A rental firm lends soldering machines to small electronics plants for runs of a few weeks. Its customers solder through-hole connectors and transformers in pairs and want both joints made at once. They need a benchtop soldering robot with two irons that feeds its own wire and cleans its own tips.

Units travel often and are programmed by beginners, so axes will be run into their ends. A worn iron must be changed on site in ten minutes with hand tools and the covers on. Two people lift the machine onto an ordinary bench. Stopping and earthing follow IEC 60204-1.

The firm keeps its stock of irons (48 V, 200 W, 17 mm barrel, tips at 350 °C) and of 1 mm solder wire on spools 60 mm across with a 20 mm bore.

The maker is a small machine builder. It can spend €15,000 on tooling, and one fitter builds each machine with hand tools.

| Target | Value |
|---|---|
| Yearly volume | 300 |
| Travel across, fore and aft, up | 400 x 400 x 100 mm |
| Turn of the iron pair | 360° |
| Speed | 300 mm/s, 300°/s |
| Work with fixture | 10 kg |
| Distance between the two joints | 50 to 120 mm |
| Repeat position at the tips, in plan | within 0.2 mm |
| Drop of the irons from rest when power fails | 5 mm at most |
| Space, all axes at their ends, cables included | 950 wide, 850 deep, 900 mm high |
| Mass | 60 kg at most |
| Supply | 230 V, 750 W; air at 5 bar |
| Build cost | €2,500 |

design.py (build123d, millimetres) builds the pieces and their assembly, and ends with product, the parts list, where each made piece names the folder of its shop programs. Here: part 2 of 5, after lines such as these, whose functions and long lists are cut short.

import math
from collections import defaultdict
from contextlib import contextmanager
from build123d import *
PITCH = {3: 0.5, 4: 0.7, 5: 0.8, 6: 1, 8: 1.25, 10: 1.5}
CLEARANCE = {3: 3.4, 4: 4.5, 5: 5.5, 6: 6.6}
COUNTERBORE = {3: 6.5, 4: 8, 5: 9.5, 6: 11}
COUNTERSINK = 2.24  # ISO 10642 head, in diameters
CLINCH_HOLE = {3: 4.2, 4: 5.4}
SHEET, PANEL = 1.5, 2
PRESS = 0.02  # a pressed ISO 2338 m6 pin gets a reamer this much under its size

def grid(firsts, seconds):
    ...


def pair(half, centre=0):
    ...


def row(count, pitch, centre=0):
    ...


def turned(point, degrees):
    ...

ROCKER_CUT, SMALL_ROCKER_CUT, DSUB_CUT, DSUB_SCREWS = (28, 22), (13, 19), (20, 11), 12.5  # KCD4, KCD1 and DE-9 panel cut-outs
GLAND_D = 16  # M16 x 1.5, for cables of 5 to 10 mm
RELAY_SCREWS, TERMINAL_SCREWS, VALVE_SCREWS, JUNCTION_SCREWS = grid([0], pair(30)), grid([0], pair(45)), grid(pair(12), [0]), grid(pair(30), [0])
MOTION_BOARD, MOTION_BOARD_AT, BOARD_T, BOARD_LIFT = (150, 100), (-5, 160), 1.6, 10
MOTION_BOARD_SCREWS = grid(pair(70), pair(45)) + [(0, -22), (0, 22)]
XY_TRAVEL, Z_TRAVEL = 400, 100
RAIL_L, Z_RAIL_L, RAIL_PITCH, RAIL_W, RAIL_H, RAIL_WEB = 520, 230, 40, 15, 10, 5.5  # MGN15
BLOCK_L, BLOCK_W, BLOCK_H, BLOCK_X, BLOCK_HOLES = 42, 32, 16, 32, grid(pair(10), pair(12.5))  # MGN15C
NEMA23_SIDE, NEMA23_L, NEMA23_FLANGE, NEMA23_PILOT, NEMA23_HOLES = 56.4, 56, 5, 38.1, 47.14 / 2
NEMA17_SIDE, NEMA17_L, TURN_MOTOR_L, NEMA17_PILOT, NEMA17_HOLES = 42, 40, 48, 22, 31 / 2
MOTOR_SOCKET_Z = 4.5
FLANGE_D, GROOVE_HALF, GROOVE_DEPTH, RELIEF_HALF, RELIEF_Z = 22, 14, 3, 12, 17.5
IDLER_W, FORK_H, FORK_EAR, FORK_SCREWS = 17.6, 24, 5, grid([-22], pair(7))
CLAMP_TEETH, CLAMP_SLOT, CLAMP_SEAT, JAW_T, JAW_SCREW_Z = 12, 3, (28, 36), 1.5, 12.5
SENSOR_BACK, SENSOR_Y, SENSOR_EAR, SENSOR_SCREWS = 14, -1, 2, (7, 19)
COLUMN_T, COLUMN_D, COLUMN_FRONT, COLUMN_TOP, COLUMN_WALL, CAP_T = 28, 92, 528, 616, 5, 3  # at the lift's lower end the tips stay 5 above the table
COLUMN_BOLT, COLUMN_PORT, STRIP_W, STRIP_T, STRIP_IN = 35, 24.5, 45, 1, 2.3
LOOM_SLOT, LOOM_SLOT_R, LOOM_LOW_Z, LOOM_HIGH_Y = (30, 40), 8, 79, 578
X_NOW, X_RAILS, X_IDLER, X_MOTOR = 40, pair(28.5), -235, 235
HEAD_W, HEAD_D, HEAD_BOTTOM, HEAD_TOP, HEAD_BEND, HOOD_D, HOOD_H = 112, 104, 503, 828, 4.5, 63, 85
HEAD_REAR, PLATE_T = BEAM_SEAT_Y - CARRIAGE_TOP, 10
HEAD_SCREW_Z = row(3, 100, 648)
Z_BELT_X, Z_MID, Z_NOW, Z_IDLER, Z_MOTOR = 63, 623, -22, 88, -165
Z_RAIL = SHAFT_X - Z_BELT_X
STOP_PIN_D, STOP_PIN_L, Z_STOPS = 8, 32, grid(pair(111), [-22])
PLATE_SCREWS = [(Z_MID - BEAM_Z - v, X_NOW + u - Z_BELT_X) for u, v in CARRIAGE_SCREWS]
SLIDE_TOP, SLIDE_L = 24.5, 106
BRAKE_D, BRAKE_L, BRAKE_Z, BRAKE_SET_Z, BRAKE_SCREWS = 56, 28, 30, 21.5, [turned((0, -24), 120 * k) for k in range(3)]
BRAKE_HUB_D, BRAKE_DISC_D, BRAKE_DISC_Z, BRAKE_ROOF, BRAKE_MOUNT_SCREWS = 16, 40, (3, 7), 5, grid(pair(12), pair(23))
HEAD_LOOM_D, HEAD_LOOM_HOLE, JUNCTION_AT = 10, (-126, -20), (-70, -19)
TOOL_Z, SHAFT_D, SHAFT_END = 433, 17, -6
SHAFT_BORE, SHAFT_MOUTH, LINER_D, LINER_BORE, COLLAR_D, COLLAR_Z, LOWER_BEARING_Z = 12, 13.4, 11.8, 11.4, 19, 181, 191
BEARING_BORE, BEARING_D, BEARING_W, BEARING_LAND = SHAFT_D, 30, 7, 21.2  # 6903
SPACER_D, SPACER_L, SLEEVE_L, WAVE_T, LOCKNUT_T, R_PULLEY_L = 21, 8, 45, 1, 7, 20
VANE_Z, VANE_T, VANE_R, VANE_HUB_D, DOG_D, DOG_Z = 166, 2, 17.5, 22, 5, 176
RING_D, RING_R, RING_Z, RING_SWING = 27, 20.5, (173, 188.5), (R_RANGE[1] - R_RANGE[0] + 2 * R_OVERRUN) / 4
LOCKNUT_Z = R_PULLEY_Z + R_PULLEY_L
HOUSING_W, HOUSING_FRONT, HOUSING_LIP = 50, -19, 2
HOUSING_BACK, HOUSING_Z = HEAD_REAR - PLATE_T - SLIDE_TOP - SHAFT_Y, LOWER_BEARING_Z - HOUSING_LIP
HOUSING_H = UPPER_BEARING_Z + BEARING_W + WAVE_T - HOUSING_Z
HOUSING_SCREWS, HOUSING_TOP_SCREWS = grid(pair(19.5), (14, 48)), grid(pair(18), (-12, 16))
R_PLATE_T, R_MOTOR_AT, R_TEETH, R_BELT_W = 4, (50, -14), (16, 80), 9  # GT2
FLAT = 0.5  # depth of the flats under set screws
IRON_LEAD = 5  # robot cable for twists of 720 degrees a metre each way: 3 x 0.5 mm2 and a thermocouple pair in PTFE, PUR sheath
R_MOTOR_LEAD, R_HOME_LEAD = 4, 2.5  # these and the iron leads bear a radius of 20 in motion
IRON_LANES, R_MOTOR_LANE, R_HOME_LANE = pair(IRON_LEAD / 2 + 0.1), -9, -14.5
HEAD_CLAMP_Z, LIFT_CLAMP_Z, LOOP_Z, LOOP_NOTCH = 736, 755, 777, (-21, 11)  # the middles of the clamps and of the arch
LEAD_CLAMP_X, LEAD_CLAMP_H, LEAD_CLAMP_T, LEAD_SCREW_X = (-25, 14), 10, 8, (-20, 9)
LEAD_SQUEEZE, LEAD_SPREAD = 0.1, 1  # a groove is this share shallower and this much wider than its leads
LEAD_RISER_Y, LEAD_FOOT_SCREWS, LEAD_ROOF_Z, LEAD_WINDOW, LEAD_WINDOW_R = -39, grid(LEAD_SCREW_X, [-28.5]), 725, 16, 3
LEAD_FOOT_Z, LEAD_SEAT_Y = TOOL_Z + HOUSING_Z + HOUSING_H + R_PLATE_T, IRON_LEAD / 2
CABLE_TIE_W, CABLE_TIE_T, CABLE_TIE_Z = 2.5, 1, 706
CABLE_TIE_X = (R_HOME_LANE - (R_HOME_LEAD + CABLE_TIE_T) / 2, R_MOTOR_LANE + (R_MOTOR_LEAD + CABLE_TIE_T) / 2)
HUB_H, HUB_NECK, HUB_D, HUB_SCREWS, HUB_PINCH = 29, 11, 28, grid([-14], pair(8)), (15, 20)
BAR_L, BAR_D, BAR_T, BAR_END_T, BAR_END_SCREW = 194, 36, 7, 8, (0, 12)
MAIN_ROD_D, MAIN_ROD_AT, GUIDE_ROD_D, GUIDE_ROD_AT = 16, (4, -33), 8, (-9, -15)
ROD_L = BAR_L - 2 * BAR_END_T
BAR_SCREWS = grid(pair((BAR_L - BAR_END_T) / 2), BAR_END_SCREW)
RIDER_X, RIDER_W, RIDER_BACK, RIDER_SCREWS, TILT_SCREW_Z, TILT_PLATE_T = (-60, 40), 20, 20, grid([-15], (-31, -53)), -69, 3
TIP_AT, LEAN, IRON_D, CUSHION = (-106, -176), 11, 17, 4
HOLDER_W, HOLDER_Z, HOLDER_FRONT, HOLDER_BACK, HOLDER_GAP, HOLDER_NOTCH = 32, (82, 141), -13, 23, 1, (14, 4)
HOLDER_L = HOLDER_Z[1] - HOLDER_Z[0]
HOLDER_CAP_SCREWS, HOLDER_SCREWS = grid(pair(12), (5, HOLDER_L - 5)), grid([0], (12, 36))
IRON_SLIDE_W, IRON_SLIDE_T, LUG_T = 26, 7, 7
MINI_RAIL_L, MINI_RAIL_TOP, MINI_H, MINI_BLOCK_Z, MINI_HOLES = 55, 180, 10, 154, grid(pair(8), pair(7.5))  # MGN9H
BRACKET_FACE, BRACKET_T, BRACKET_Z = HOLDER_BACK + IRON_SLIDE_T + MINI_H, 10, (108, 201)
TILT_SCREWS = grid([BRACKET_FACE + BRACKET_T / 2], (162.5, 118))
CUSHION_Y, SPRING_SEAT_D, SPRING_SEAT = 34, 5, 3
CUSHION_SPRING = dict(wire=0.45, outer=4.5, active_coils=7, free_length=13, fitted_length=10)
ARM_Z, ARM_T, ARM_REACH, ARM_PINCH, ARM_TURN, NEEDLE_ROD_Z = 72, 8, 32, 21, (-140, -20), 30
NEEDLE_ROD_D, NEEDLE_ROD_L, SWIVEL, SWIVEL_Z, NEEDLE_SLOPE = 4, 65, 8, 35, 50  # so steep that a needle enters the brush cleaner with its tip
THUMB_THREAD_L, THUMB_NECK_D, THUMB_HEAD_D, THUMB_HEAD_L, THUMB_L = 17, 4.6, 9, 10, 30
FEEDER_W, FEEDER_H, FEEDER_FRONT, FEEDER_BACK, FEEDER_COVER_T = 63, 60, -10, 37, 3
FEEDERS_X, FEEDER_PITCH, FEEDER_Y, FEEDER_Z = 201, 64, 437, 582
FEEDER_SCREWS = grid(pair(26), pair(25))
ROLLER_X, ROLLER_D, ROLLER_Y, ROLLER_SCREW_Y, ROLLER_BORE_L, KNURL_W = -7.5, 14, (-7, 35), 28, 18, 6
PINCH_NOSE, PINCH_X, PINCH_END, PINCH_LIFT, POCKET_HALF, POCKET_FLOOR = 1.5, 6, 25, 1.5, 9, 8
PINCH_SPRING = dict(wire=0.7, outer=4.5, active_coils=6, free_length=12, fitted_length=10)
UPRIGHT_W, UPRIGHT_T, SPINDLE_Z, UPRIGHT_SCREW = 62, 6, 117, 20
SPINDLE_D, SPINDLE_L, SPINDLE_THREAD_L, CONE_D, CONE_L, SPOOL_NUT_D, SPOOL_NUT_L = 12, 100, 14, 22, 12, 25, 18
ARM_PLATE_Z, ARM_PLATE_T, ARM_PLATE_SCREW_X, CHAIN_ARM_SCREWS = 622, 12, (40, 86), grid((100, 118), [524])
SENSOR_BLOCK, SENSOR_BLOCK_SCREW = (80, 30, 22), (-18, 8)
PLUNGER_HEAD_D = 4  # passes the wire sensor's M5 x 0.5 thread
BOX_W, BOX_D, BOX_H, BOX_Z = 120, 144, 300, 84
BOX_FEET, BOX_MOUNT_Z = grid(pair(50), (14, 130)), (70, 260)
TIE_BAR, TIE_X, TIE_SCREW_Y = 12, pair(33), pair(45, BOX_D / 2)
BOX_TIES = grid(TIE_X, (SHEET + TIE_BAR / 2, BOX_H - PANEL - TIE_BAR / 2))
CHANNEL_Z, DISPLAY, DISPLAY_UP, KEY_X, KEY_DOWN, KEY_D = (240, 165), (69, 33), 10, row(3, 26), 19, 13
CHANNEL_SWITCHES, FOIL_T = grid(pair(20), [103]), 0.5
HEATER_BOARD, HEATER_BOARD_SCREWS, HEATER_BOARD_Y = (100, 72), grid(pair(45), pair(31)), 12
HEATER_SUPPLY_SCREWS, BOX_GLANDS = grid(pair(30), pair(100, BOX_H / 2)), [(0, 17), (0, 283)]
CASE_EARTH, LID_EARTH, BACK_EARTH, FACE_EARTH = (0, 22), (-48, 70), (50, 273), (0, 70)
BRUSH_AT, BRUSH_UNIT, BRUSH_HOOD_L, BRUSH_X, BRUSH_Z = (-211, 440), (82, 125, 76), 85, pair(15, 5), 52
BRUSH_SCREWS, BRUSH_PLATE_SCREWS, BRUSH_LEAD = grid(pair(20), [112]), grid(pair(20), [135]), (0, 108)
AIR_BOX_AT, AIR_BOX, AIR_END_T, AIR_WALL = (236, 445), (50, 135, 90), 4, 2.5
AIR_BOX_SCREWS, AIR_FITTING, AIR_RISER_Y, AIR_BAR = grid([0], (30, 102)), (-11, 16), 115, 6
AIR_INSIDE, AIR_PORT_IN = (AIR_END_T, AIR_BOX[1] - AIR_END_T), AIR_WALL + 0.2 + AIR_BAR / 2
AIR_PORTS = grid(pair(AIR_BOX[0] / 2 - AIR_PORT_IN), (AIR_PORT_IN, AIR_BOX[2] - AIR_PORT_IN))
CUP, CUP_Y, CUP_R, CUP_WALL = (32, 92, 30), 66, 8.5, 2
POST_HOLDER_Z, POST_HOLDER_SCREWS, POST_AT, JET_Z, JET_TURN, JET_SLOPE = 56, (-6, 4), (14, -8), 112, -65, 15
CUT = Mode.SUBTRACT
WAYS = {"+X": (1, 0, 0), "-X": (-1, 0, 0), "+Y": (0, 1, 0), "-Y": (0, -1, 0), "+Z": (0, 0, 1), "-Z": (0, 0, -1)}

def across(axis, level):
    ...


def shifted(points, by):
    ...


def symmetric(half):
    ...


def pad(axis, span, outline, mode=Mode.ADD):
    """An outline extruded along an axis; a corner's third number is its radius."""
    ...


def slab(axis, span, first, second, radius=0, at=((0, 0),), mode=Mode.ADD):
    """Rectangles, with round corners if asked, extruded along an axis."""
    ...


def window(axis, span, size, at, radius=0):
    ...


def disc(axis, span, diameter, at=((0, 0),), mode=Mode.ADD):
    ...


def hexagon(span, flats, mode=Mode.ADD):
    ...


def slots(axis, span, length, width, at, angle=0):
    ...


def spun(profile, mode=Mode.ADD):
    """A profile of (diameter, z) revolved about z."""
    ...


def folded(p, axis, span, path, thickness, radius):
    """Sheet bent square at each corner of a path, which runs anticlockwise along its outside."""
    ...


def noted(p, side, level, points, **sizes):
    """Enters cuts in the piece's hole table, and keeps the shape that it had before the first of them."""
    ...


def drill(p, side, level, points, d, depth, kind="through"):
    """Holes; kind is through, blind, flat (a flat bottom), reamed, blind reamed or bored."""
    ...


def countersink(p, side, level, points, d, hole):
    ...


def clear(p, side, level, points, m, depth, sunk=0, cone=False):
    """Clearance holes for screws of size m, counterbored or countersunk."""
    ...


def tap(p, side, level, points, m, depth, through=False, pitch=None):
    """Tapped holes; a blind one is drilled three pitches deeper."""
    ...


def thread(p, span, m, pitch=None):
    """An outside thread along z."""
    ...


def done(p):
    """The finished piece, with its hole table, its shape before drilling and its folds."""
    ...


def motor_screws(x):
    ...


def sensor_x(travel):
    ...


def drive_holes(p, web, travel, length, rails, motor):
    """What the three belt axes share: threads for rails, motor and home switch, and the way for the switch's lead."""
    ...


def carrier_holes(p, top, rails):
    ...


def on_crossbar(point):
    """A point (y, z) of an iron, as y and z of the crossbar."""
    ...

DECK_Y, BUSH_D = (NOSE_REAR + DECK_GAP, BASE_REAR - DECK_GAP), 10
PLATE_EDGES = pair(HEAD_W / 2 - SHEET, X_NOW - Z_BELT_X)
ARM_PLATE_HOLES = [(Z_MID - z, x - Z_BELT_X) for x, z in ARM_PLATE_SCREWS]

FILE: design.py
def on_slide(points):
    """Points (x, z) of the R axis, as x and y of the Z slide."""
    return [(Z_MID - Z_NOW - TOOL_Z - z, Z_RAIL + x) for x, z in points]


def make_back_plate():
    """The service loop rolls in the notch beside the motor; the brake's lead has a hole of its own."""
    top, bottom = Z_MID - HEAD_TOP + 3, Z_MID - HEAD_BOTTOM - 1
    with BuildPart() as p:
        slab("Z", (-PLATE_T, 0), (top, bottom), PLATE_EDGES)
        slab("Z", (-GROOVE_DEPTH, 0), (sensor_x(Z_TRAVEL) - 12, bottom + 10), pair(GROOVE_HALF), 6, mode=CUT)
        disc("Z", (-PLATE_T, 0), NEMA23_PILOT + 0.1, [(Z_MOTOR, 0)], CUT)
        disc("Z", (-PLATE_T, 0), HEAD_LOOM_D, [HEAD_LOOM_HOLE], CUT)
        slab("Z", (-PLATE_T, 0), (top - 10, Z_MID - HEAD_CLAMP_Z - LEAD_CLAMP_H / 2), LOOP_NOTCH, 5.5, [(0, Z_RAIL)], CUT)
        drive_holes(p, PLATE_T, Z_TRAVEL, Z_RAIL_L, [Z_RAIL], Z_MOTOR)
        tap(p, "+Z", -GROOVE_DEPTH, shifted(FORK_SCREWS, (Z_IDLER - 2 * FORK_SCREWS[0][0], 0)), 4, PLATE_T - GROOVE_DEPTH, True)
        clear(p, "+Z", 0, PLATE_SCREWS + ARM_PLATE_HOLES, 5, PLATE_T, sunk=5.5)
        drill(p, "+Z", 0, Z_STOPS, STOP_PIN_D - PRESS, PLATE_T, "reamed")
        tap(p, "+Z", 0, shifted(JUNCTION_SCREWS, JUNCTION_AT), 3, PLATE_T, True)
        tap(p, "+Z", 0, [(Z_MID - HEAD_CLAMP_Z, Z_RAIL + x) for x in LEAD_SCREW_X], 3, PLATE_T, True)
        tap(p, "+Z", 0, shifted(BRAKE_MOUNT_SCREWS, (Z_MOTOR, 0)), 4, PLATE_T, True)
        for side, edge in zip(("-Y", "+Y"), PLATE_EDGES):
            tap(p, side, edge, grid([Z_MID - z for z in HEAD_SCREW_Z], [-PLATE_T / 2]), 3, 6)
    return done(p)


def make_z_slide():
    end = SLIDE_L / 2
    with BuildPart() as p:
        slab("Z", (BLOCK_H, SLIDE_TOP), pair(end), (Z_RAIL - HOUSING_W / 2 - 1, 29), 2)
        slab("Z", (BLOCK_H, RELIEF_Z), pair(end), pair(CLAMP_SEAT[1] / 2), mode=CUT)
        window("Z", (BLOCK_H, SLIDE_TOP), (64, FLANGE_D + 4), [(end, 0)], 6)
        carrier_holes(p, SLIDE_TOP, [Z_RAIL])
        tap(p, "+Z", SLIDE_TOP, on_slide(shifted(HOUSING_SCREWS, (0, HOUSING_Z))), 4, SLIDE_TOP - BLOCK_H, True)
        tap(p, "+Z", SLIDE_TOP, on_slide(grid(SENSOR_SCREWS, [VANE_Z])), 3, SLIDE_TOP - BLOCK_H, True)
    return done(p)


def coil(spring):
    with BuildPart() as p:
        disc("Z", (0, spring["fitted_length"]), spring["outer"])
        disc("Z", (0, spring["fitted_length"]), spring["outer"] - 2 * spring["wire"], mode=CUT)
    return done(p)


def make_brake_mount():
    """Bridges the Z pulley, and is centred by a spigot in the motor's bore."""
    half, tunnel = BRAKE_D / 2 + 1, 15
    with BuildPart() as p:
        slab("Z", (0, BRAKE_Z), pair(half), pair(half), 6)
        disc("Z", (-2, 0), NEMA23_PILOT)
        slab("Z", (-2, BRAKE_Z - BRAKE_ROOF), pair(half), pair(tunnel), mode=CUT)
        drill(p, "-Z", BRAKE_Z - BRAKE_ROOF, [(0, 0)], BRAKE_HUB_D + 2, BRAKE_ROOF)
        clear(p, "+Z", BRAKE_Z, BRAKE_MOUNT_SCREWS, 4, BRAKE_Z, sunk=8)
        tap(p, "+Z", BRAKE_Z, BRAKE_SCREWS[:1], 3, 8)
        tap(p, "+Z", BRAKE_Z, BRAKE_SCREWS[1:], 3, BRAKE_ROOF, True)
        drill(p, "+Y", half, [(0, BRAKE_SET_Z)], 5, half - tunnel)  # the way to the hub's set screw
    return done(p)


def make_head_cover():
    """From the middle of its lower rear edge."""
    half = HEAD_W / 2
    with BuildPart() as p:
        folded(p, "Z", (0, HEAD_TOP - HEAD_BOTTOM - SHEET), [(-half, 0), (-half, -HEAD_D), (half, -HEAD_D), (half, 0)], SHEET, HEAD_BEND)
        disc("X", pair(half), 3.8, grid([-PLATE_T / 2], [z - HEAD_BOTTOM for z in HEAD_SCREW_Z]), CUT)
    return done(p)


def make_motor_hood():
    half = HEAD_W / 2
    with BuildPart() as p:
        folded(p, "Z", (0, HOOD_H - SHEET), [(half, 0), (half, HOOD_D), (-half, HOOD_D), (-half, 0)], SHEET, SHEET)
    return done(p)


def make_head_lid():
    with BuildPart() as p:
        pad("Z", (0, SHEET), symmetric([(HEAD_W / 2, -HEAD_D, HEAD_BEND + SHEET), (HEAD_W / 2, HOOD_D, 2 * SHEET)]))
    return done(p)


# ---------------------------------------------------------------- R axis

NEMA17_SCREWS = grid(pair(NEMA17_HOLES), pair(NEMA17_HOLES))
R_RIM_HALF, R_SET_Z = R_BELT_W / 2 + 1.5, 10
R_BELT_Z, SHAFT_TOP, JOURNAL_D = LOCKNUT_Z - R_RIM_HALF, LOCKNUT_Z + LOCKNUT_T + 2, SHAFT_D - 0.03
SHAFT_FLATS = (HUB_PINCH[1], R_BELT_Z - R_SET_Z)
SHAFT_PROFILE = [(SHAFT_D - 1.4, SHAFT_TOP), (SHAFT_D, SHAFT_TOP - 0.7), (SHAFT_D, LOWER_BEARING_Z), (COLLAR_D, LOWER_BEARING_Z),
                 (COLLAR_D, COLLAR_Z), (JOURNAL_D, COLLAR_Z), (JOURNAL_D, SHAFT_END + 0.5), (JOURNAL_D - 1, SHAFT_END)]


def make_r_shaft():
    """Hollow for the heater leads, with an M17 x 1 thread for the locknut."""
    with BuildPart() as p:
        spun([(SHAFT_BORE, SHAFT_TOP), *SHAFT_PROFILE, (SHAFT_BORE, SHAFT_END)])
        for z in SHAFT_FLATS:
            slab("Z", pair(5, z), pair(5), (SHAFT_D / 2 - FLAT, SHAFT_D), mode=CUT)
        drill(p, "+Y", SHAFT_D / 2, [(0, DOG_Z)], DOG_D - PRESS, 3.5, "reamed")
        for side, end in (("-Z", SHAFT_END), ("+Z", SHAFT_TOP)):
            countersink(p, side, end, [(0, 0)], SHAFT_MOUTH, SHAFT_BORE)
    return done(p)


def lobed(span, hub, radius, wedge):
    """A hub with a sector between the flanks of a wedge, extruded along z."""
    with BuildSketch(across("Z", span[0])) as sketch:
        Circle(radius)
        Polygon(*wedge, align=None, mode=Mode.INTERSECT)
        Circle(hub / 2)
        fillet([flank.vertices().sort_by_distance((0, 0, 0))[0] for flank in sketch.edges().filter_by(GeomType.LINE)], 2.5)
    extrude(sketch.sketch, span[1] - span[0], dir=WAYS["+Z"])


def make_home_vane():
    """Darkens the home switch from R = -90 to 0 and leaves it lit from 0 to 270, so that one reading tells which way home lies."""
    low = VANE_Z - VANE_T / 2
    with BuildPart() as p:
        disc("Z", (low, COLLAR_Z), VANE_HUB_D)
        lobed(pair(VANE_T / 2, VANE_Z), VANE_HUB_D, VANE_R, [(0, 0), (0, 2 * VANE_R), (-2 * VANE_R, 0)])
        drill(p, "+Z", COLLAR_Z, [(0, 0)], SHAFT_D, COLLAR_Z - low, "reamed")
        drill(p, "+Y", VANE_HUB_D / 2, [(0, DOG_Z)], DOG_D - PRESS, 3.5, "reamed")  # with the shaft's wall, a seat of one diameter for the dog pin
    return done(p)


def make_stop_ring():
    """Turns loose on the shaft's collar. The dog pin takes it along until it meets the housing's lug, which leaves R 370 degrees."""
    flank = 180 - RING_SWING
    apex = (DOG_D / 2 / math.sin(math.radians(flank)), 0)
    upper, lower = shifted([turned((2 * RING_R, 0), angle) for angle in (flank, -flank)], apex)
    with BuildPart() as p:
        lobed(RING_Z, RING_D, RING_R, [apex, lower, (2 * RING_R, 0), upper])
        pad("Z", (RING_Z[0], COLLAR_Z + 0.1), [apex, upper, (-2 * RING_R, 0), lower], CUT)
        disc("Z", (RING_Z[0], COLLAR_Z + 0.1), VANE_HUB_D + 1, mode=CUT)
        drill(p, "-Z", RING_Z[0], [(0, 0)], COLLAR_D + 0.25, RING_Z[1] - RING_Z[0])
    return done(p)


def spacer_profile(length):
    return [(SPACER_D - 0.6, length), (SPACER_D, length - 0.3), (SPACER_D, 0.3), (SPACER_D - 0.6, 0)]


SPACER_BORE = BEARING_BORE + 0.2


def spacer(length):
    with BuildPart() as p:
        spun([(SPACER_BORE, length), *spacer_profile(length), (SPACER_BORE, 0)])
    return done(p)


def make_bearing_spacer():
    return spacer(SPACER_L)


def make_bearing_sleeve():
    return spacer(SLEEVE_L)


def make_r_housing():
    with BuildPart() as p:
        slab("Z", (0, HOUSING_H), pair(HOUSING_W / 2), (HOUSING_FRONT, HOUSING_BACK))
        slab("Z", (-7, 0), (-HOUSING_W / 2, 4 - RING_R), pair(DOG_D / 2))  # the stop ring's lug
        drill(p, "+Z", HOUSING_H, [(0, 0)], BEARING_D - 5, HOUSING_H)
        drill(p, "+Z", HOUSING_H, [(0, 0)], BEARING_D, HOUSING_H - HOUSING_LIP, "bored")  # H7 for two 6903
        tap(p, "+Z", HOUSING_H, HOUSING_TOP_SCREWS, 3, 7)
        clear(p, "-Y", HOUSING_FRONT, HOUSING_SCREWS, 4, HOUSING_BACK - HOUSING_FRONT, sunk=7)
    return done(p)


def make_r_motor_plate():
    """Caps the bearings, and carries the lead bracket and, in slots that tension its belt, the motor."""
    t, (x, y), half = (0, R_PLATE_T), R_MOTOR_AT, HOUSING_W / 2
    with BuildPart() as p:
        pad("Z", t, [(-half, y - 23, 2), (x + 23, y - 23, 3), (x + 23, HOUSING_BACK - 0.5, 3), (-half, HOUSING_BACK - 0.5, 2)])
        disc("Z", t, BEARING_D - 5, mode=CUT)
        disc("Z", t, CLEARANCE[3], HOUSING_TOP_SCREWS + LEAD_FOOT_SCREWS, CUT)
        slots("Z", t, NEMA17_PILOT + 3, NEMA17_PILOT + 0.5, [R_MOTOR_AT])
        slots("Z", t, 6, CLEARANCE[3], shifted(NEMA17_SCREWS, R_MOTOR_AT))
    return done(p)


def make_lead_bracket():
    """Reaches over the R pulley, and holds the loop's moving end above the shaft's mouth; the iron leads drop through its window."""
    t, inner, outer = PANEL, PANEL, 2 * PANEL
    front, seat, foot, roof = LEAD_RISER_Y, LEAD_SEAT_Y, LEAD_FOOT_Z, LEAD_ROOF_Z
    lintel, top = pair(LEAD_CLAMP_H / 2, LIFT_CLAMP_Z)
    with BuildPart() as p:
        pad("X", LEAD_CLAMP_X, [(HOUSING_FRONT, foot), (HOUSING_FRONT, foot + t), (front + t, foot + t, inner), (front + t, roof - t, inner), (seat + t, roof - t, outer),
                                (seat + t, top), (seat, top), (seat, roof, inner), (front, roof, outer), (front, foot, outer)])
        slab("Z", (roof - t, roof + inner), pair(LEAD_WINDOW / 2), pair(LEAD_WINDOW / 2), LEAD_WINDOW_R, mode=CUT)
        slab("Y", (seat, seat + t), pair(LEAD_WINDOW / 2), (roof - t, lintel), LEAD_WINDOW_R, mode=CUT)
        disc("Z", (foot, foot + t), CLINCH_HOLE[3], LEAD_FOOT_SCREWS, CUT)
        disc("Y", (front, front + t), CABLE_TIE_W + CABLE_TIE_T, grid(CABLE_TIE_X, [CABLE_TIE_Z]), CUT)
        disc("Y", (seat, seat + t), CLINCH_HOLE[3], grid(LEAD_SCREW_X, [LIFT_CLAMP_Z]), CUT)
    return done(p)


def make_lead_clamp():
    """Seats on its lands, and squeezes the four leads against the face under it."""
    high = pair(LEAD_CLAMP_H / 2)
    with BuildPart() as p:
        slab("Z", (0, LEAD_CLAMP_T), LEAD_CLAMP_X, high, 1)
        for x, d, count in ((0, IRON_LEAD, 2), (R_MOTOR_LANE, R_MOTOR_LEAD, 1), (R_HOME_LANE, R_HOME_LEAD, 1)):
            slab("Z", (0, d * (1 - LEAD_SQUEEZE)), pair((count * d + LEAD_SPREAD) / 2, x), high, mode=CUT)
        clear(p, "-Z", 0, grid(LEAD_SCREW_X, [0]), 3, LEAD_CLAMP_T)
    return done(p)


# ---------------------------------------------------------------- Crossbar and irons

SLIT = 1.2


def make_hub():
    """Split clamp on the shaft; a set screw on the shaft's flat clocks it."""
    half = HUB_D / 2
    with BuildPart() as p:
        pad("Y", pair(half), [(-19, 0), (12, 0), (12, HUB_NECK), (21, HUB_NECK), (21, HUB_H), (-19, HUB_H)])
        drill(p, "-Z", 0, [(0, 0)], SHAFT_D, HUB_H, "reamed")
        tap(p, "-Z", 0, HUB_SCREWS, 4, 10.5)
        drill(p, "-Y", -half, [HUB_PINCH], CLEARANCE[5], half, "flat")
        drill(p, "-Y", -half, [HUB_PINCH], COUNTERBORE[5], 4, "flat")
        tap(p, "+Y", half, [HUB_PINCH], 5, half, True)
        tap(p, "+Y", half, [(0, HUB_PINCH[1])], 5, half - SHAFT_D / 2 + 1, True)
        slab("Z", (0, HUB_H), (0, 21), pair(SLIT / 2), mode=CUT)
    return done(p)


def make_crossbar():
    with BuildPart() as p:
        slab("Z", (-BAR_T, 0), pair(BAR_L / 2), pair(BAR_D / 2), 1)
        drill(p, "+Z", 0, [(0, 0)], SHAFT_D + 0.5, BAR_T)
        clear(p, "-Z", -BAR_T, HUB_SCREWS, 4, BAR_T, cone=True)
        clear(p, "+Z", 0, BAR_SCREWS, 3, BAR_T, cone=True)
    return done(p)


def make_crossbar_end():
    half = BAR_D / 2
    with BuildPart() as p:
        pad("X", pair(BAR_END_T / 2), [(-half, -BAR_T), (half, -BAR_T), (half, -45, 2), (-7, -45, 2), (-7, -28, 6), (-half, -20, 2)])
        clear(p, "+X", BAR_END_T / 2, [MAIN_ROD_AT, GUIDE_ROD_AT], 4, BAR_END_T)
        tap(p, "+Z", -BAR_T, grid([0], BAR_END_SCREW), 3, 6)
    return done(p)


def rod_profile(d, length):
    return [(d - 1, length), (d, length - 0.5), (d, 0.5), (d - 1, 0)]


ROD_PLAY = 0.04


def tie_rod(d):
    with BuildPart() as p:
        spun([(0, ROD_L), *rod_profile(d - ROD_PLAY, ROD_L), (0, 0)])
        tap(p, "+Z", ROD_L, [(0, 0)], 4, 9)
        tap(p, "-Z", 0, [(0, 0)], 4, 9)
    return done(p)


def make_main_rod():
    return tie_rod(MAIN_ROD_D)


def make_guide_rod():
    return tie_rod(GUIDE_ROD_D)


RIDER_FOOT = (-30, 28)


def make_rider():
    """Is set along the rods; a screw through its foot sets the iron's lean."""
    front, rear = RIDER_FOOT
    with BuildPart() as p:
        pad("X", pair(RIDER_W / 2), [(-20, -8, 1), (RIDER_BACK, -8, 1), (RIDER_BACK, -46, 2), (3, -46, 6), (3, -60, 6), (rear, -60, 2),
                                     (rear, -74, 2), (-10, -82, 2), (front, -82, 2), (front, -62)])
        drill(p, "+X", RIDER_W / 2, [MAIN_ROD_AT], MAIN_ROD_D, RIDER_W, "reamed")
        drill(p, "+X", RIDER_W / 2, [GUIDE_ROD_AT], GUIDE_ROD_D + 0.2, RIDER_W, "reamed")
        tap(p, "-X", -RIDER_W / 2, RIDER_SCREWS, 4, 8)
        tap(p, "+Y", RIDER_BACK, [(0, MAIN_ROD_AT[1])], 5, RIDER_BACK - MAIN_ROD_AT[0] - MAIN_ROD_D / 2 + 1, True)
        drill(p, "+Y", rear, [(0, TILT_SCREW_Z)], 6, rear - front - 10, "blind")
        tap(p, "-Y", front, [(0, TILT_SCREW_Z)], 5, 10, True)
    return done(p)


def make_tilt_plate():
    """Carries the bracket's pivot, and the arc slot in which its lean is locked."""
    t = (-TILT_PLATE_T, 0)
    pivot, lock = map(on_crossbar, TILT_SCREWS)
    with BuildPart() as p:
        pad("X", t, [(-37, -18, 3), (-24, -18, 3), (-8, -24, 3), (-8, -60, 3), (-27, -79, 3), (-52, -73, 3)])
        disc("X", t, CLEARANCE[4], RIDER_SCREWS + [pivot], CUT)
        with BuildSketch(across("X", 0)):
            with BuildLine(mode=Mode.PRIVATE):
                arc = CenterArc(pivot, math.dist(pivot, lock), -90 - LEAN - 6, 9)
            SlotArc(arc, CLEARANCE[4])
        extrude(amount=-TILT_PLATE_T, mode=CUT)
    return done(p)


MINI_RAIL_SCREWS = grid(row(3, 20), [0])
LUG_Z = MINI_RAIL_TOP + LUG_T + CUSHION

def make_iron_bracket():
    back, (bottom, top) = BRACKET_FACE + BRACKET_T, BRACKET_Z
    with BuildPart() as p:
        pad("X", pair(RIDER_W / 2), [(BRACKET_FACE, bottom), (back, bottom), (back, top), (HOLDER_BACK, top), (HOLDER_BACK, LUG_Z), (BRACKET_FACE, LUG_Z)])
        tap(p, "-Y", BRACKET_FACE, [(0, MINI_RAIL_TOP - MINI_RAIL_L / 2 + z) for z, _ in MINI_RAIL_SCREWS], 3, BRACKET_T, True)
        tap(p, "+Z", top, [(0, CUSHION_Y)], 6, top - LUG_Z, True)
        tap(p, "-X", -RIDER_W / 2, TILT_SCREWS, 4, 8)
    return done(p)


MINI_BLOCK_SCREWS = [(x, MINI_BLOCK_Z + z) for z, x in MINI_HOLES]


def make_iron_slide():
    """Its lug rests on the rail's end, and lifts against the cushion spring when the tip lands."""
    back, top = HOLDER_BACK + IRON_SLIDE_T, MINI_RAIL_TOP + LUG_T
    with BuildPart() as p:
        pad("X", pair(IRON_SLIDE_W / 2), [(HOLDER_BACK, HOLDER_Z[0]), (back, HOLDER_Z[0]), (back, MINI_RAIL_TOP), (BRACKET_FACE - 1, MINI_RAIL_TOP),
                                          (BRACKET_FACE - 1, top), (HOLDER_BACK, top)])
        clear(p, "-Y", HOLDER_BACK, MINI_BLOCK_SCREWS, 3, IRON_SLIDE_T, sunk=IRON_SLIDE_T / 2)
        clear(p, "+Y", back, shifted(HOLDER_SCREWS, (0, HOLDER_Z[0])), 4, IRON_SLIDE_T, cone=True)
        drill(p, "+Z", top, [(0, CUSHION_Y)], SPRING_SEAT_D, SPRING_SEAT, "flat")
    return done(p)


def make_iron_holder():
    with BuildPart() as p:
        pad("Z", (0, HOLDER_L), symmetric([(HOLDER_W / 2, HOLDER_GAP / 2), (HOLDER_W / 2, HOLDER_BACK)]))
        disc("Z", (0, HOLDER_L), IRON_D, mode=CUT)
        tap(p, "-Y", HOLDER_GAP / 2, HOLDER_CAP_SCREWS, 3, 7)
        tap(p, "+Y", HOLDER_BACK, HOLDER_SCREWS, 4, 7)
    return done(p)


def make_holder_cap():
    with BuildPart() as p:
        pad("Z", (0, HOLDER_L), symmetric([(HOLDER_W / 2, HOLDER_FRONT), (HOLDER_W / 2, -HOLDER_GAP / 2)]))
        disc("Z", (0, HOLDER_L), IRON_D, mode=CUT)
        window("Y", (HOLDER_FRONT, 0), (HOLDER_NOTCH[0], 2 * HOLDER_NOTCH[1]), [(0, HOLDER_L)], 3.5)  # for a finger at the iron's plug
        clear(p, "-Y", HOLDER_FRONT, HOLDER_CAP_SCREWS, 3, -HOLDER_FRONT - HOLDER_GAP / 2, sunk=3.5)
    return done(p)


THUMB_HEAD_Z = THUMB_L - THUMB_HEAD_L
THUMB_PROFILE = [(THUMB_HEAD_D - 1, THUMB_L), (THUMB_HEAD_D, THUMB_L - 0.5), (THUMB_HEAD_D, THUMB_HEAD_Z + 0.5), (THUMB_HEAD_D - 1, THUMB_HEAD_Z),
                 (THUMB_NECK_D, THUMB_HEAD_Z), (THUMB_NECK_D, THUMB_THREAD_L), (6, THUMB_THREAD_L), (6, 0.6), (4.8, 0)]


def make_thumb_screw():
    """M6, with a knurled head: sets the irons' cushions and the feeders' pinch."""
    with BuildPart() as p:
        spun([(0, THUMB_L), *THUMB_PROFILE, (0, 0)])
        noted(p, "-Z", 0, [(0, 0)], kind="male", d=6, depth=THUMB_THREAD_L, pitch=PITCH[6])
    return done(p)


def make_cushion_spring():
    return coil(CUSHION_SPRING)


ARM_HALF, ARM_RING_D = 5.5, 24


def make_needle_arm():
    """One screw across the slit grips both the iron's barrel and the needle rod."""
    with BuildPart() as p:
        with BuildSketch() as sketch:
            Circle(ARM_RING_D / 2)
            RectangleRounded(ARM_REACH + 6, 2 * ARM_HALF, 3, align=(Align.MIN, Align.CENTER))
            fillet([v for v in sketch.vertices() if 0 < v.X < ARM_RING_D / 2], 5)
        extrude(amount=ARM_T)
        drill(p, "+Z", ARM_T, [(0, 0)], IRON_D, ARM_T, "reamed")
        drill(p, "+Z", ARM_T, [(ARM_REACH, 0)], NEEDLE_ROD_D, ARM_T, "reamed")
        drill(p, "+Y", ARM_HALF, [(ARM_PINCH, ARM_T / 2)], CLEARANCE[3], ARM_HALF, "flat")
        tap(p, "+Y", 0, [(ARM_PINCH, ARM_T / 2)], 3, ARM_HALF, True)
        slab("Z", (0, ARM_T), (0, 2 * ARM_REACH), pair(SLIT / 2), mode=CUT)
    return done(p)


def make_needle_rod():
    with BuildPart() as p:
        spun([(0, NEEDLE_ROD_L), *rod_profile(NEEDLE_ROD_D - ROD_PLAY, NEEDLE_ROD_L), (0, 0)])
    return done(p)


def make_swivel_block():
    """Two are bolted face to face: one holds the rod, the other the needle or the air jet."""
    half = SWIVEL / 2
    with BuildPart() as p:
        slab("Z", pair(half), (-6, SWIVEL + half), pair(half))
        drill(p, "+Z", half, [(0, 0)], NEEDLE_ROD_D, SWIVEL, "reamed")
        clear(p, "+Y", half, [(SWIVEL, 0)], 3, SWIVEL)
        tap(p, "-X", -6, [(0, 0)], 3, 5, True)
    return done(p)


# ---------------------------------------------------------------- Wire feeders

FEED_MOTOR_SCREWS = shifted(NEMA17_SCREWS, (ROLLER_X, 0))
FEEDER_X = pair(FEEDER_PITCH / 2, FEEDERS_X)
UPRIGHT_SCREWS = grid(pair(UPRIGHT_SCREW), [ARM_PLATE_Z + ARM_PLATE_T / 2 - FEEDER_Z])


def make_feeder_arm():
    """Lies above the beam, from behind the back plate to the uprights; x and y as on the robot."""
    front, right, left = FEEDER_Y + FEEDER_BACK + UPRIGHT_T, FEEDER_X[1] + 28, X_NOW + HEAD_W / 2 + 6
    with BuildPart() as p:
        pad("Z", (0, ARM_PLATE_T), [(30, HEAD_REAR), (left, HEAD_REAR, 6), (left + 20, front, 6), (right, front), (right, front + 16, 3), (left + 28, HEAD_REAR + 20, 10), (30, HEAD_REAR + 20, 3)])
        tap(p, "+Z", ARM_PLATE_T, CHAIN_ARM_SCREWS, 4, ARM_PLATE_T, True)
        tap(p, "-Y", HEAD_REAR, grid(ARM_PLATE_SCREW_X, [ARM_PLATE_T / 2]), 5, 12.5)
        tap(p, "-Y", front, grid([x + dx for x in FEEDER_X for dx in pair(UPRIGHT_SCREW)], [ARM_PLATE_T / 2]), 4, 8)
    return done(p)


def make_spool_upright():
    """Carries spindle, feeder and motor; the left one is the same plate turned over."""
    t, half = pair(UPRIGHT_T / 2), UPRIGHT_W / 2
    with BuildPart() as p:
        slab("Y", t, pair(half), (-FEEDER_H / 2, SPINDLE_Z))
        disc("Y", t, UPRIGHT_W, [(0, SPINDLE_Z)])
        window("Y", t, (32, 44), [(0, 78)], 5)
        disc("Y", t, NEMA17_PILOT + 0.5, [(ROLLER_X, 0)], CUT)
        disc("Y", t, CLEARANCE[6], [(0, SPINDLE_Z)], CUT)
        clear(p, "+Y", t[1], FEED_MOTOR_SCREWS, 3, UPRIGHT_T)  # NEMA 17
        clear(p, "+Y", t[1], FEEDER_SCREWS + UPRIGHT_SCREWS, 4, UPRIGHT_T)
    return done(p)


SPINDLE_NECK_D, SPINDLE_NECK_L = 7.8, 4
SPINDLE_STEP = SPINDLE_L - SPINDLE_THREAD_L - SPINDLE_NECK_L
SPINDLE_PROFILE = [(8, SPINDLE_L), (10, SPINDLE_L - 1), (10, SPINDLE_STEP + SPINDLE_NECK_L), (SPINDLE_NECK_D, SPINDLE_STEP + SPINDLE_NECK_L), (SPINDLE_NECK_D, SPINDLE_STEP),
                   (SPINDLE_D, SPINDLE_STEP), (SPINDLE_D, CONE_L), (CONE_D, 3), (CONE_D, 0.5), (CONE_D - 1, 0)]


def make_spool_spindle():
    """A spool of 20 mm bore turns loose between the cone and the M10 nut, which is run tight on the shoulder."""
    with BuildPart() as p:
        spun([(0, SPINDLE_L), *SPINDLE_PROFILE, (0, 0)])
        noted(p, "+Z", SPINDLE_L, [(0, 0)], kind="male", d=10, depth=SPINDLE_THREAD_L, pitch=PITCH[10])
        tap(p, "-Z", 0, [(0, 0)], 6, 12)
    return done(p)


SPOOL_NUT_PROFILE = [(SPOOL_NUT_D - 2, SPOOL_NUT_L), (SPOOL_NUT_D, SPOOL_NUT_L - 1), (SPOOL_NUT_D, 10), (CONE_D, 9), (14, 0)]


def make_spool_nut():
    with BuildPart() as p:
        spun([(0, SPOOL_NUT_L), *SPOOL_NUT_PROFILE, (0, 0)])
        tap(p, "-Z", 0, [(0, 0)], 10, SPOOL_NUT_L, True)
    return done(p)


def make_feeder_body():
    """Alike above and below, so that the left feeder is the right one turned over."""
    half, top = FEEDER_W / 2, FEEDER_H / 2
    with BuildPart() as p:
        slab("Y", (FEEDER_FRONT, FEEDER_BACK), pair(half), pair(top))
        slab("Y", (FEEDER_FRONT, POCKET_FLOOR), (-17, PINCH_END), pair(POCKET_HALF), 3.5, mode=CUT)
        drill(p, "+Y", FEEDER_BACK, [(ROLLER_X, 0)], ROLLER_D + 2, FEEDER_BACK - POCKET_FLOOR)
        drill(p, "+Y", FEEDER_BACK, FEED_MOTOR_SCREWS, COUNTERBORE[3], 4, "flat")
        tap(p, "+Y", FEEDER_BACK, FEEDER_SCREWS, 4, 8)
        tap(p, "-Y", FEEDER_FRONT, FEEDER_SCREWS, 3, 6)
        tap(p, "+X", half, [(0, 0)], 6, half - PINCH_END, True)
        for side, z in (("+Z", top), ("-Z", -top)):
            tap(p, side, z, [(0, 0)], 5, 6)
            drill(p, side, z, [(0, 0)], 2, top - POCKET_HALF)
            tap(p, side, z, [SENSOR_BLOCK_SCREW], 3, 7)
    return done(p)


def make_feeder_cover():
    with BuildPart() as p:
        slab("Y", (-FEEDER_COVER_T, 0), pair(FEEDER_W / 2), pair(FEEDER_H / 2), 1)
        slots("Y", (-FEEDER_COVER_T, 0), 33, 15, [(0, 0)])
        clear(p, "-Y", -FEEDER_COVER_T, FEEDER_SCREWS, 3, FEEDER_COVER_T, cone=True)
    return done(p)


ROLLER_L, WIRE_Z = ROLLER_Y[1] - ROLLER_Y[0], ROLLER_Y[1]
ROLLER_PROFILE = rod_profile(ROLLER_D, ROLLER_L)


def make_feed_roller():
    """A hardened, straight-knurled band bites wire of 0.6 to 1.2 mm, on which the pinch roller presses with 19 to 24 N."""
    with BuildPart() as p:
        spun([(0, ROLLER_L), *ROLLER_PROFILE, (0, 0)])  # the knurl is drawn smooth
        drill(p, "-Z", 0, [(0, 0)], 5, ROLLER_BORE_L, "blind reamed")
        tap(p, "+Y", ROLLER_D / 2, [(0, ROLLER_Y[1] - ROLLER_SCREW_Y)], 3, ROLLER_D / 2 - 1.5, True)
    return done(p)


PINCH_Y = (FEEDER_FRONT + 0.1, POCKET_FLOOR - 0.1)


def make_pinch_slider():
    end, half = PINCH_END - PINCH_LIFT, POCKET_HALF - 0.1
    with BuildPart() as p:
        pad("Y", PINCH_Y, [(PINCH_NOSE, -half), (end, -half, 3.5), (end, half, 3.5), (PINCH_NOSE, half)])
        slab("Y", pair(2.6), (PINCH_NOSE, PINCH_X + 7), pair(half), mode=CUT)
        drill(p, "-Y", PINCH_Y[0], [(PINCH_X, 0)], 4 - PRESS, PINCH_Y[1] - PINCH_Y[0], "reamed")
        drill(p, "+X", end, [(0, 0)], CLEARANCE[6], 2, "flat")  # lets the thumb screw in
        drill(p, "+X", end, [(0, 0)], SPRING_SEAT_D, PINCH_SPRING["fitted_length"] - PINCH_LIFT, "flat")
    return done(p)


def make_pinch_spring():
    return coil(PINCH_SPRING)


SENSOR_BLOCK_SCREWS = grid(pair(FEEDER_PITCH / 2 + SENSOR_BLOCK_SCREW[0]), [SENSOR_BLOCK_SCREW[1]])


def make_wire_guide():
    """Both wires pass down through it; in the narrow middle each holds back the plunger of a sensor."""
    (width, depth, height), front = SENSOR_BLOCK, FEEDER_FRONT - FEEDER_COVER_T + 1
    wires, mouth, throat = grid(pair(FEEDER_PITCH / 2), [0]), 7, 1.6
    with BuildPart() as p:
        slab("Z", (0, height), pair(width / 2), (front, front + depth))
        drill(p, "+Z", height, wires, 2.5, mouth, "blind")
        drill(p, "-Z", 0, wires, 2.5, mouth, "blind")
        drill(p, "+Z", height - mouth, wires, throat, height - 2 * mouth)
        clear(p, "+Z", height, SENSOR_BLOCK_SCREWS, 3, height, sunk=8)
        for side, hand in (("-X", -1), ("+X", 1)):
            tap(p, side, hand * width / 2, [(0, height / 2)], 5, 5.2, pitch=0.5)
            drill(p, side, hand * (FEEDER_PITCH / 2 + 1.5), [(0, height / 2)], PLUNGER_HEAD_D + 0.5, 1.9, "flat")  # the throat's far side stays, as a groove that backs the wire
    return done(p)


# ---------------------------------------------------------------- Temperature controller

BOX_INSIDE = (PANEL, BOX_D - PANEL)
BOX_MOUNTS = grid(pair(COLUMN_BOLT, COLUMN_D / 2), BOX_MOUNT_Z)


def make_controller_case():
    half = BOX_W / 2
    with BuildPart() as p:
        folded(p, "Y", BOX_INSIDE, [(-half, 0), (half, 0), (half, BOX_H), (-half, BOX_H)], SHEET, SHEET)
        disc("X", (half - SHEET, half), 5, BOX_MOUNTS, CUT)
        disc("Z", (0, SHEET), 5, BOX_FEET[:2] + grid(TIE_X, TIE_SCREW_Y), CUT)
        disc("Z", (0, SHEET), CLINCH_HOLE[4], BOX_FEET[2:], CUT)
        disc("Z", (0, SHEET), 4, [CASE_EARTH], CUT)
        slots("Z", (0, SHEET), 40, 4, grid([0], row(8, 10, BOX_D / 2)))
    return done(p)


def make_controller_lid():
    """Tucks into the case; two of the feet screw it down."""
    half, top = BOX_W / 2, BOX_H - SHEET - 0.8
    with BuildPart() as p:
        folded(p, "Y", (BOX_INSIDE[0] + 0.2, BOX_INSIDE[1] - 0.2), [(15 - half, top), (-half, top), (-half, SHEET), (20 - half, SHEET)], SHEET, SHEET)
        disc("Z", (SHEET, 2 * SHEET), CLINCH_HOLE[4], BOX_FEET[:2], CUT)
        disc("Z", (SHEET, 2 * SHEET), 4, [LID_EARTH], CUT)
    return done(p)


HEATER_STANDOFFS = [hole for z in CHANNEL_Z for hole in shifted(HEATER_BOARD_SCREWS, (0, z))]


def face_openings(t, switch):
    window("Y", t, (DISPLAY[0] + 1, DISPLAY[1] + 1), [(0, z + DISPLAY_UP) for z in CHANNEL_Z], 1.5)
    disc("Y", t, KEY_D + 1, grid(KEY_X, [z - KEY_DOWN for z in CHANNEL_Z]), CUT)
    window("Y", t, switch, CHANNEL_SWITCHES, 0.5)


def make_face_foil():
    with BuildPart() as p:
        slab("Y", (-FOIL_T, 0), pair(BOX_W / 2 - 0.5), (0.5, BOX_H - 0.5), 2.5)
        face_openings((-FOIL_T, 0), [size + 3.5 for size in SMALL_ROCKER_CUT])
    return done(p)


def make_controller_face():
    t = (0, PANEL)
    with BuildPart() as p:
        slab("Y", t, pair(BOX_W / 2), (0, BOX_H), 2 * SHEET)
        face_openings(t, SMALL_ROCKER_CUT)
        disc("Y", t, CLINCH_HOLE[3], HEATER_STANDOFFS, CUT)
        disc("Y", t, 4, [FACE_EARTH], CUT)
        clear(p, "-Y", 0, BOX_TIES, 3, PANEL, cone=True)  # under the foil
    return done(p)


def make_controller_back():
    t = (0, PANEL)
    with BuildPart() as p:
        slab("Y", t, pair(BOX_W / 2), (0, BOX_H), 2 * SHEET)
        disc("Y", t, 3.8, BOX_TIES, CUT)
        disc("Y", t, 5, HEATER_SUPPLY_SCREWS, CUT)
        disc("Y", t, GLAND_D + 0.2, BOX_GLANDS, CUT)
        disc("Y", t, 4, [BACK_EARTH], CUT)
        slots("Y", t, 40, 4, grid(pair(50), row(4, 55, BOX_H / 2)), 90)
    return done(p)


def make_tie_bar():
    """Four join the face to the back; the lower two are screwed to the case."""
    with BuildPart() as p:
        slab("Y", BOX_INSIDE, pair(TIE_BAR / 2), pair(TIE_BAR / 2))
        for side, end in zip(("-Y", "+Y"), BOX_INSIDE):
            tap(p, side, end, [(0, 0)], 3, 9)
        tap(p, "-Z", -TIE_BAR / 2, grid([0], TIE_SCREW_Y), 4, TIE_BAR, True)
    return done(p)


def board(size, screws):
    with BuildPart() as p:
        slab("Z", (0, BOARD_T), pair(size[0] / 2), pair(size[1] / 2))
        disc("Z", (0, BOARD_T), 3.2, screws, CUT)
    return done(p)


def make_motion_board():
    return board(MOTION_BOARD, MOTION_BOARD_SCREWS)


def make_heater_board():
    return board(HEATER_BOARD, HEATER_BOARD_SCREWS)


# ---------------------------------------------------------------- Tip cleaners

def make_brush_plate():
    with BuildPart() as p:
        slab("Z", (0, PANEL), pair(BRUSH_UNIT[0] / 2), (-14, BRUSH_UNIT[1] + 18), 2)
        disc("Z", (0, PANEL), 5, BRUSH_SCREWS + BRUSH_PLATE_SCREWS, CUT)
        disc("Z", (0, PANEL), BUSH_D + 0.5, [BRUSH_LEAD], CUT)
    return done(p)


def make_air_box():
    """A length of 90 x 50 tube. The dross cup fills its only opening, so that no solder reaches the hose or the screws inside."""
    width, _, height = AIR_BOX
    with BuildPart() as p:
        slab("Y", AIR_INSIDE, pair(width / 2), (0, height), 1.5)
        slab("Y", AIR_INSIDE, pair(width / 2 - AIR_WALL), (AIR_WALL, height - AIR_WALL), mode=CUT)
        window("Z", (height - AIR_WALL, height), (CUP[0] + 0.5, CUP[1] + 0.5), [(0, CUP_Y)], CUP_R)
        clear(p, "-Z", 0, AIR_BOX_SCREWS, 4, AIR_WALL)
        drill(p, "-Z", 0, [(AIR_FITTING[0], AIR_RISER_Y)], BUSH_D + 0.5, AIR_WALL)
    return done(p)


def make_air_box_bar():
    """Four lie in the tube's corners, and draw its end plates on."""
    with BuildPart() as p:
        slab("Y", AIR_INSIDE, pair(AIR_BAR / 2), pair(AIR_BAR / 2))
        for side, end in zip(("-Y", "+Y"), AIR_INSIDE):
            tap(p, side, end, [(0, 0)], 3, 7)
    return done(p)


def make_dross_cup():
    """Catches the solder that the jet blows off a tip. It hangs by its rim, and is lifted out by the tab at the rear."""
    width, length, depth = CUP
    rim, (front, rear) = width / 2 + 2.5, pair(length / 2 + 2.5, CUP_Y)
    with BuildPart() as p:
        slab("Z", (-depth, 0), pair(width / 2), pair(length / 2, CUP_Y), CUP_R)
        pad("Z", (0, CUP_WALL), symmetric([(rim, front, CUP_R), (rim, rear, CUP_R), (8, AIR_BOX[1] + 5, 4)]))
        window("Z", (CUP_WALL - depth, CUP_WALL), (width - 2 * CUP_WALL, length - 2 * CUP_WALL), [(0, CUP_Y)], CUP_R - CUP_WALL)
    return done(p)


def make_air_box_front():
    with BuildPart() as p:
        slab("Y", (0, AIR_END_T), pair(AIR_BOX[0] / 2), (0, AIR_BOX[2]), 1.5)
        clear(p, "-Y", 0, AIR_PORTS[:1] + AIR_PORTS[2:], 3, AIR_END_T, cone=True)
        clear(p, "-Y", 0, AIR_PORTS[1:2], 3, AIR_END_T)
        tap(p, "-Y", 0, grid(POST_HOLDER_SCREWS, [POST_HOLDER_Z]), 3, AIR_END_T, True)
        tap(p, "-Y", 0, [AIR_FITTING], 10, AIR_END_T, True, pitch=1)
    return done(p)


def make_air_box_back():
    with BuildPart() as p:
        slab("Y", (-AIR_END_T, 0), pair(AIR_BOX[0] / 2), (0, AIR_BOX[2]), 1.5)
        clear(p, "+Y", 0, AIR_PORTS, 3, AIR_END_T, cone=True)
    return done(p)


POST_HOLDER_T = 12


def make_post_holder():
    with BuildPart() as p:
        slab("Z", pair(POST_HOLDER_T / 2), (-11, POST_AT[0] + 6), (-POST_HOLDER_T, 0))
        drill(p, "+Z", POST_HOLDER_T / 2, [POST_AT], NEEDLE_ROD_D, POST_HOLDER_T, "reamed")
        clear(p, "-Y", -POST_HOLDER_T, grid(POST_HOLDER_SCREWS, [0]), 3, POST_HOLDER_T)
        tap(p, "+X", POST_AT[0] + 6, [(POST_AT[1], 0)], 3, 5, True)
    return done(p)


# ---------------------------------------------------------------- Bought: fasteners

def make_screw(kind, m, length):
    """Cap ISO 4762, Button ISO 7380, Flat ISO 10642, Set ISO 4026."""
    tip = [(m, 0.12 * m - length), (0.76 * m, -length), (0, -length)]
    cap, dome = {3: 5.5, 4: 7, 5: 8.5, 6: 10}[m], 1.9 * m
    head, top, key = {
        "Cap": ([(0, m), (0.9 * cap, m), (cap, 0.9 * m), (cap, 0), (m, 0)], m, 0.8 * m),
        "Button": ([(0, 0.55 * m), (0.5 * dome, 0.55 * m), (0.85 * dome, 0.3 * m), (dome, 0.08 * m), (dome, 0), (m, 0)], 0.55 * m, 0.63 * m),
        "Flat": ([(0, 0), (COUNTERSINK * m, 0), (m, (1 - COUNTERSINK) * m / 2)], 0, 0.63 * m),
        "Set": ([(0, 0), (m, 0)], 0, 0.5 * m)}[kind]
    with BuildPart() as p:
        spun(head + tip)
        hexagon((top - 0.4 * m, top), key, CUT)
    return done(p)


def make_nut(m, flats, height, pitch=None):
    with BuildPart() as p:
        hexagon((0, height), flats)
        tap(p, "+Z", height, [(0, 0)], m, height, True, pitch)
    return done(p)


def make_ring_nut(m, d, height):
    with BuildPart() as p:
        disc("Z", (0, height), d)
        with PolarLocations(d / 2, 4):
            Box(3, 4, 2 * height, mode=CUT)
        tap(p, "+Z", height, [(0, 0)], m, height, True, pitch=1)
    return done(p)


def make_ring(bore, d, height):
    with BuildPart() as p:
        spun([(bore, 0), (d, 0), (d, height), (bore, height)])
    return done(p)


def make_race(seat, land, track, width):
    """One ring of a ball bearing."""
    near = 0.3 * width - 0.02 * (seat > land)
    with BuildPart() as p:
        spun([(seat, 0), (land, 0), (land, near), (track, near), (track, width - near), (land, width - near), (land, width), (seat, width)])
    return done(p)


def make_pin(d, length):
    with BuildPart() as p:
        spun([(0, 0), (0.8 * d, 0), (d, 0.1 * d), (d, length - 0.1 * d), (0.8 * d, length), (0, length)])
    return done(p)


def make_stud(length):
    with BuildPart() as p:
        spun([(0, 0), (4, 0), (4, length - 0.5), (3.1, length), (0, length)])
    return done(p)


def make_clinch_nut(m, d, height):
    with BuildPart() as p:
        spun([(m, -0.9), (CLINCH_HOLE[m], -0.9), (CLINCH_HOLE[m], 0), (d, 0), (d, height), (m, height)])
    return done(p)


TAG_T, TAG_L, TAG_D = 0.8, 16, 4.5


def make_earth_tag():
    with BuildPart() as p:
        disc("Z", (0, TAG_T), 8)
        slab("Z", (0, TAG_T), (0, 9), pair(1.5))
        disc("X", (7, TAG_L), TAG_D, [(0, TAG_D / 2 + 0.1)])
        disc("Z", (0, TAG_T), 4.3, mode=CUT)
    return done(p)


def make_slot_nut():
    with BuildPart() as p:
        slab("Z", (-4.8, 0), pair(8), pair(5.2))
        tap(p, "+Z", 0, [(0, 0)], 6, 4.8, True)
    return done(p)


def make_cable_bush(d, bore, length):
    with BuildPart() as p:
        spun([(bore, -length), (d, -length), (d, 0), (d + 2, 0), (d + 2, 1.5), (bore, 1.5)])
    return done(p)


def make_cable_tie():
    """Drawn tight round the R motor and home leads and the lead bracket's riser."""
    (left, right), t = CABLE_TIE_X, CABLE_TIE_T
    with BuildPart() as p:
        for more, mode in ((t, Mode.ADD), (0, CUT)):
            near, far = left + t / 2 - more, right - t / 2 + more
            pad("Z", pair(CABLE_TIE_W / 2), [(far, PANEL + more), (near, PANEL + more), (near, -R_HOME_LEAD - more), (R_MOTOR_LANE, -R_MOTOR_LEAD - more),
                                             (far, -R_MOTOR_LEAD - more, 1.5 + more)], mode)
        slab("Y", (PANEL, PANEL + 3.5), pair(CABLE_TIE_W / 2 + t, left), pair(CABLE_TIE_W / 2 + t))
    return done(p)


def make_grommet(wall):
    """Lines a loom's window, with a lip on each side of the wall."""
    whole = (-wall - 1, 1)
    with BuildPart() as p:
        for span, more, mode in (((0, 1), 1.5, Mode.ADD), (whole, 0, Mode.ADD), ((-wall - 1, -wall), 0.5, Mode.ADD), (whole, -1.5, CUT)):
            slab("Z", span, pair(LOOM_SLOT[0] / 2 + more), pair(LOOM_SLOT[1] / 2 + more), LOOM_SLOT_R + more, mode=mode)
    return done(p)


def make_shaft_liner():
    """Hangs by its flare in the R shaft's upper mouth, where it is glued, and keeps the heater leads off the metal."""
    flare, wall = (SHAFT_MOUTH - LINER_D) / 2, LINER_D - LINER_BORE
    outside = [(LINER_D, SHAFT_END - 2), (LINER_D, SHAFT_TOP - flare), (SHAFT_MOUTH, SHAFT_TOP)]
    with BuildPart() as p:
        spun(outside + [(d - wall, z) for d, z in outside[::-1]])
    return done(p)


def make_rubber_stud(d, height, m, stud, taper=0):
    """A foot or buffer: the rubber stands on z = 0, its stud points down."""
    with BuildPart() as p:
        spun([(0, 0), (d, 0), (d - taper, height - 1), (d - taper - 2, height), (0, height)])
        thread(p, (-stud, 0), m)
    return done(p)


def make_brass_screw():
    with BuildPart() as p:
        spun([(0, 0), (8, 0), (8, 5), (15, 5), (16, 6), (16, 10), (14, 11), (0, 11)])
        thread(p, (-10, 0), 3)
    return done(p)


# ---------------------------------------------------------------- Bought: guides and drives

def make_rail(length, width, height, web, holes):
    with BuildPart() as p:
        slab("X", pair(length / 2), pair(width / 2), (0, height))
        disc("X", pair(length / 2), 2, grid(pair(width / 2), [height - 2.3]), CUT)
        disc("Z", (0, height), 3.5, holes, CUT)
        disc("Z", (web, height), 6, holes, CUT)
    return done(p)


def make_block(length, width, span, rail, holes, depth):
    with BuildPart() as p:
        slab("X", pair(0.32 * length), pair(width / 2), span)
        slab("X", pair(length / 2), pair(width / 2 - 0.3), (span[0], span[1] - 0.4))
        slab("X", pair(length / 2), pair(rail[0] / 2 + 0.02), (0, rail[1] + 0.02), mode=CUT)
        disc("X", pair(length / 2), 1.96, grid(pair(rail[0] / 2), [rail[1] - 2.3]))
        tap(p, "+Z", span[1], holes, 3, depth, True)
    return done(p)


def motor_socket(side, length):
    """The keyed socket in the rear bell."""
    pad("X", (-side / 2, 5 - side / 2), [(y, z + MOTOR_SOCKET_Z - length) for y, z in symmetric([(7, -2.5), (7, 1.5), (4, 1.5), (4, 2.5)])], CUT)


def make_axis_motor():
    """NEMA 23 stator with its end bells."""
    half, notch = NEMA23_SIDE / 2, 19
    with BuildPart() as p:
        slab("Z", (-NEMA23_FLANGE, 0), pair(half), pair(half), 4)
        pad("Z", (-NEMA23_L, 0), symmetric([(notch, -half), (notch, -notch, 4), (half, -notch), (half, notch), (notch, notch, 4), (notch, half)]))
        disc("Z", (0, 1.6), NEMA23_PILOT)
        disc("Z", (-NEMA23_FLANGE, 0), 5, motor_screws(0), CUT)
        spun([(0, 2), (8.04, 2), (8.04, -10), (36, -10), (36, -46), (8.04, -46), (8.04, -54), (0, -54)], CUT)
        motor_socket(NEMA23_SIDE, NEMA23_L)
    return done(p)


def make_small_motor(length):
    """NEMA 17 stator with its end bells."""
    half = NEMA17_SIDE / 2
    with BuildPart() as p:
        pad("Z", (-length, 0), symmetric([(half - 4, -half), (half, 4 - half), (half, half - 4), (half - 4, half)]))
        disc("Z", (0, 2), NEMA17_PILOT)
        spun([(0, 2), (5.04, 2), (5.04, -8), (26, -8), (26, 8 - length), (5.04, 8 - length), (5.04, 2 - length), (0, 2 - length)], CUT)
        motor_socket(NEMA17_SIDE, length)
        tap(p, "+Z", 0, NEMA17_SCREWS, 3, 5)
    return done(p)


def make_rotor(shaft, reach, drum, span):
    front, rear = span[0] - 0.05, span[1] + 0.05
    with BuildPart() as p:
        spun([(0, reach), (shaft - 1, reach), (shaft, reach - 0.5), (shaft, front), (drum, front), (drum, rear), (shaft, rear), (shaft, rear - 5), (0, rear - 5)])
        slab("Z", (4, reach), pair(shaft), (shaft / 2 - FLAT, shaft), mode=CUT)
    return done(p)


def make_brake():
    """Back plate, armature, springs and magnet of the Z brake."""
    with BuildPart() as p:
        disc("Z", (0, BRAKE_L), BRAKE_D)
        disc("Z", (0, BRAKE_L), BRAKE_HUB_D + 1, mode=CUT)
        disc("Z", (BRAKE_DISC_Z[0] - 0.1, BRAKE_DISC_Z[1] + 0.1), BRAKE_DISC_D + 1, mode=CUT)
        disc("Z", (0, BRAKE_L), CLEARANCE[3], BRAKE_SCREWS, CUT)
    return done(p)


def make_brake_hub():
    screw = BRAKE_SET_Z - BRAKE_Z
    with BuildPart() as p:
        disc("Z", (screw - 3, BRAKE_DISC_Z[1]), BRAKE_HUB_D)
        disc("Z", BRAKE_DISC_Z, BRAKE_DISC_D)
        disc("Z", pair(BRAKE_L), 8, mode=CUT)
        tap(p, "+Y", BRAKE_HUB_D / 2, [(0, screw)], 4, 5.2, True)
    return done(p)
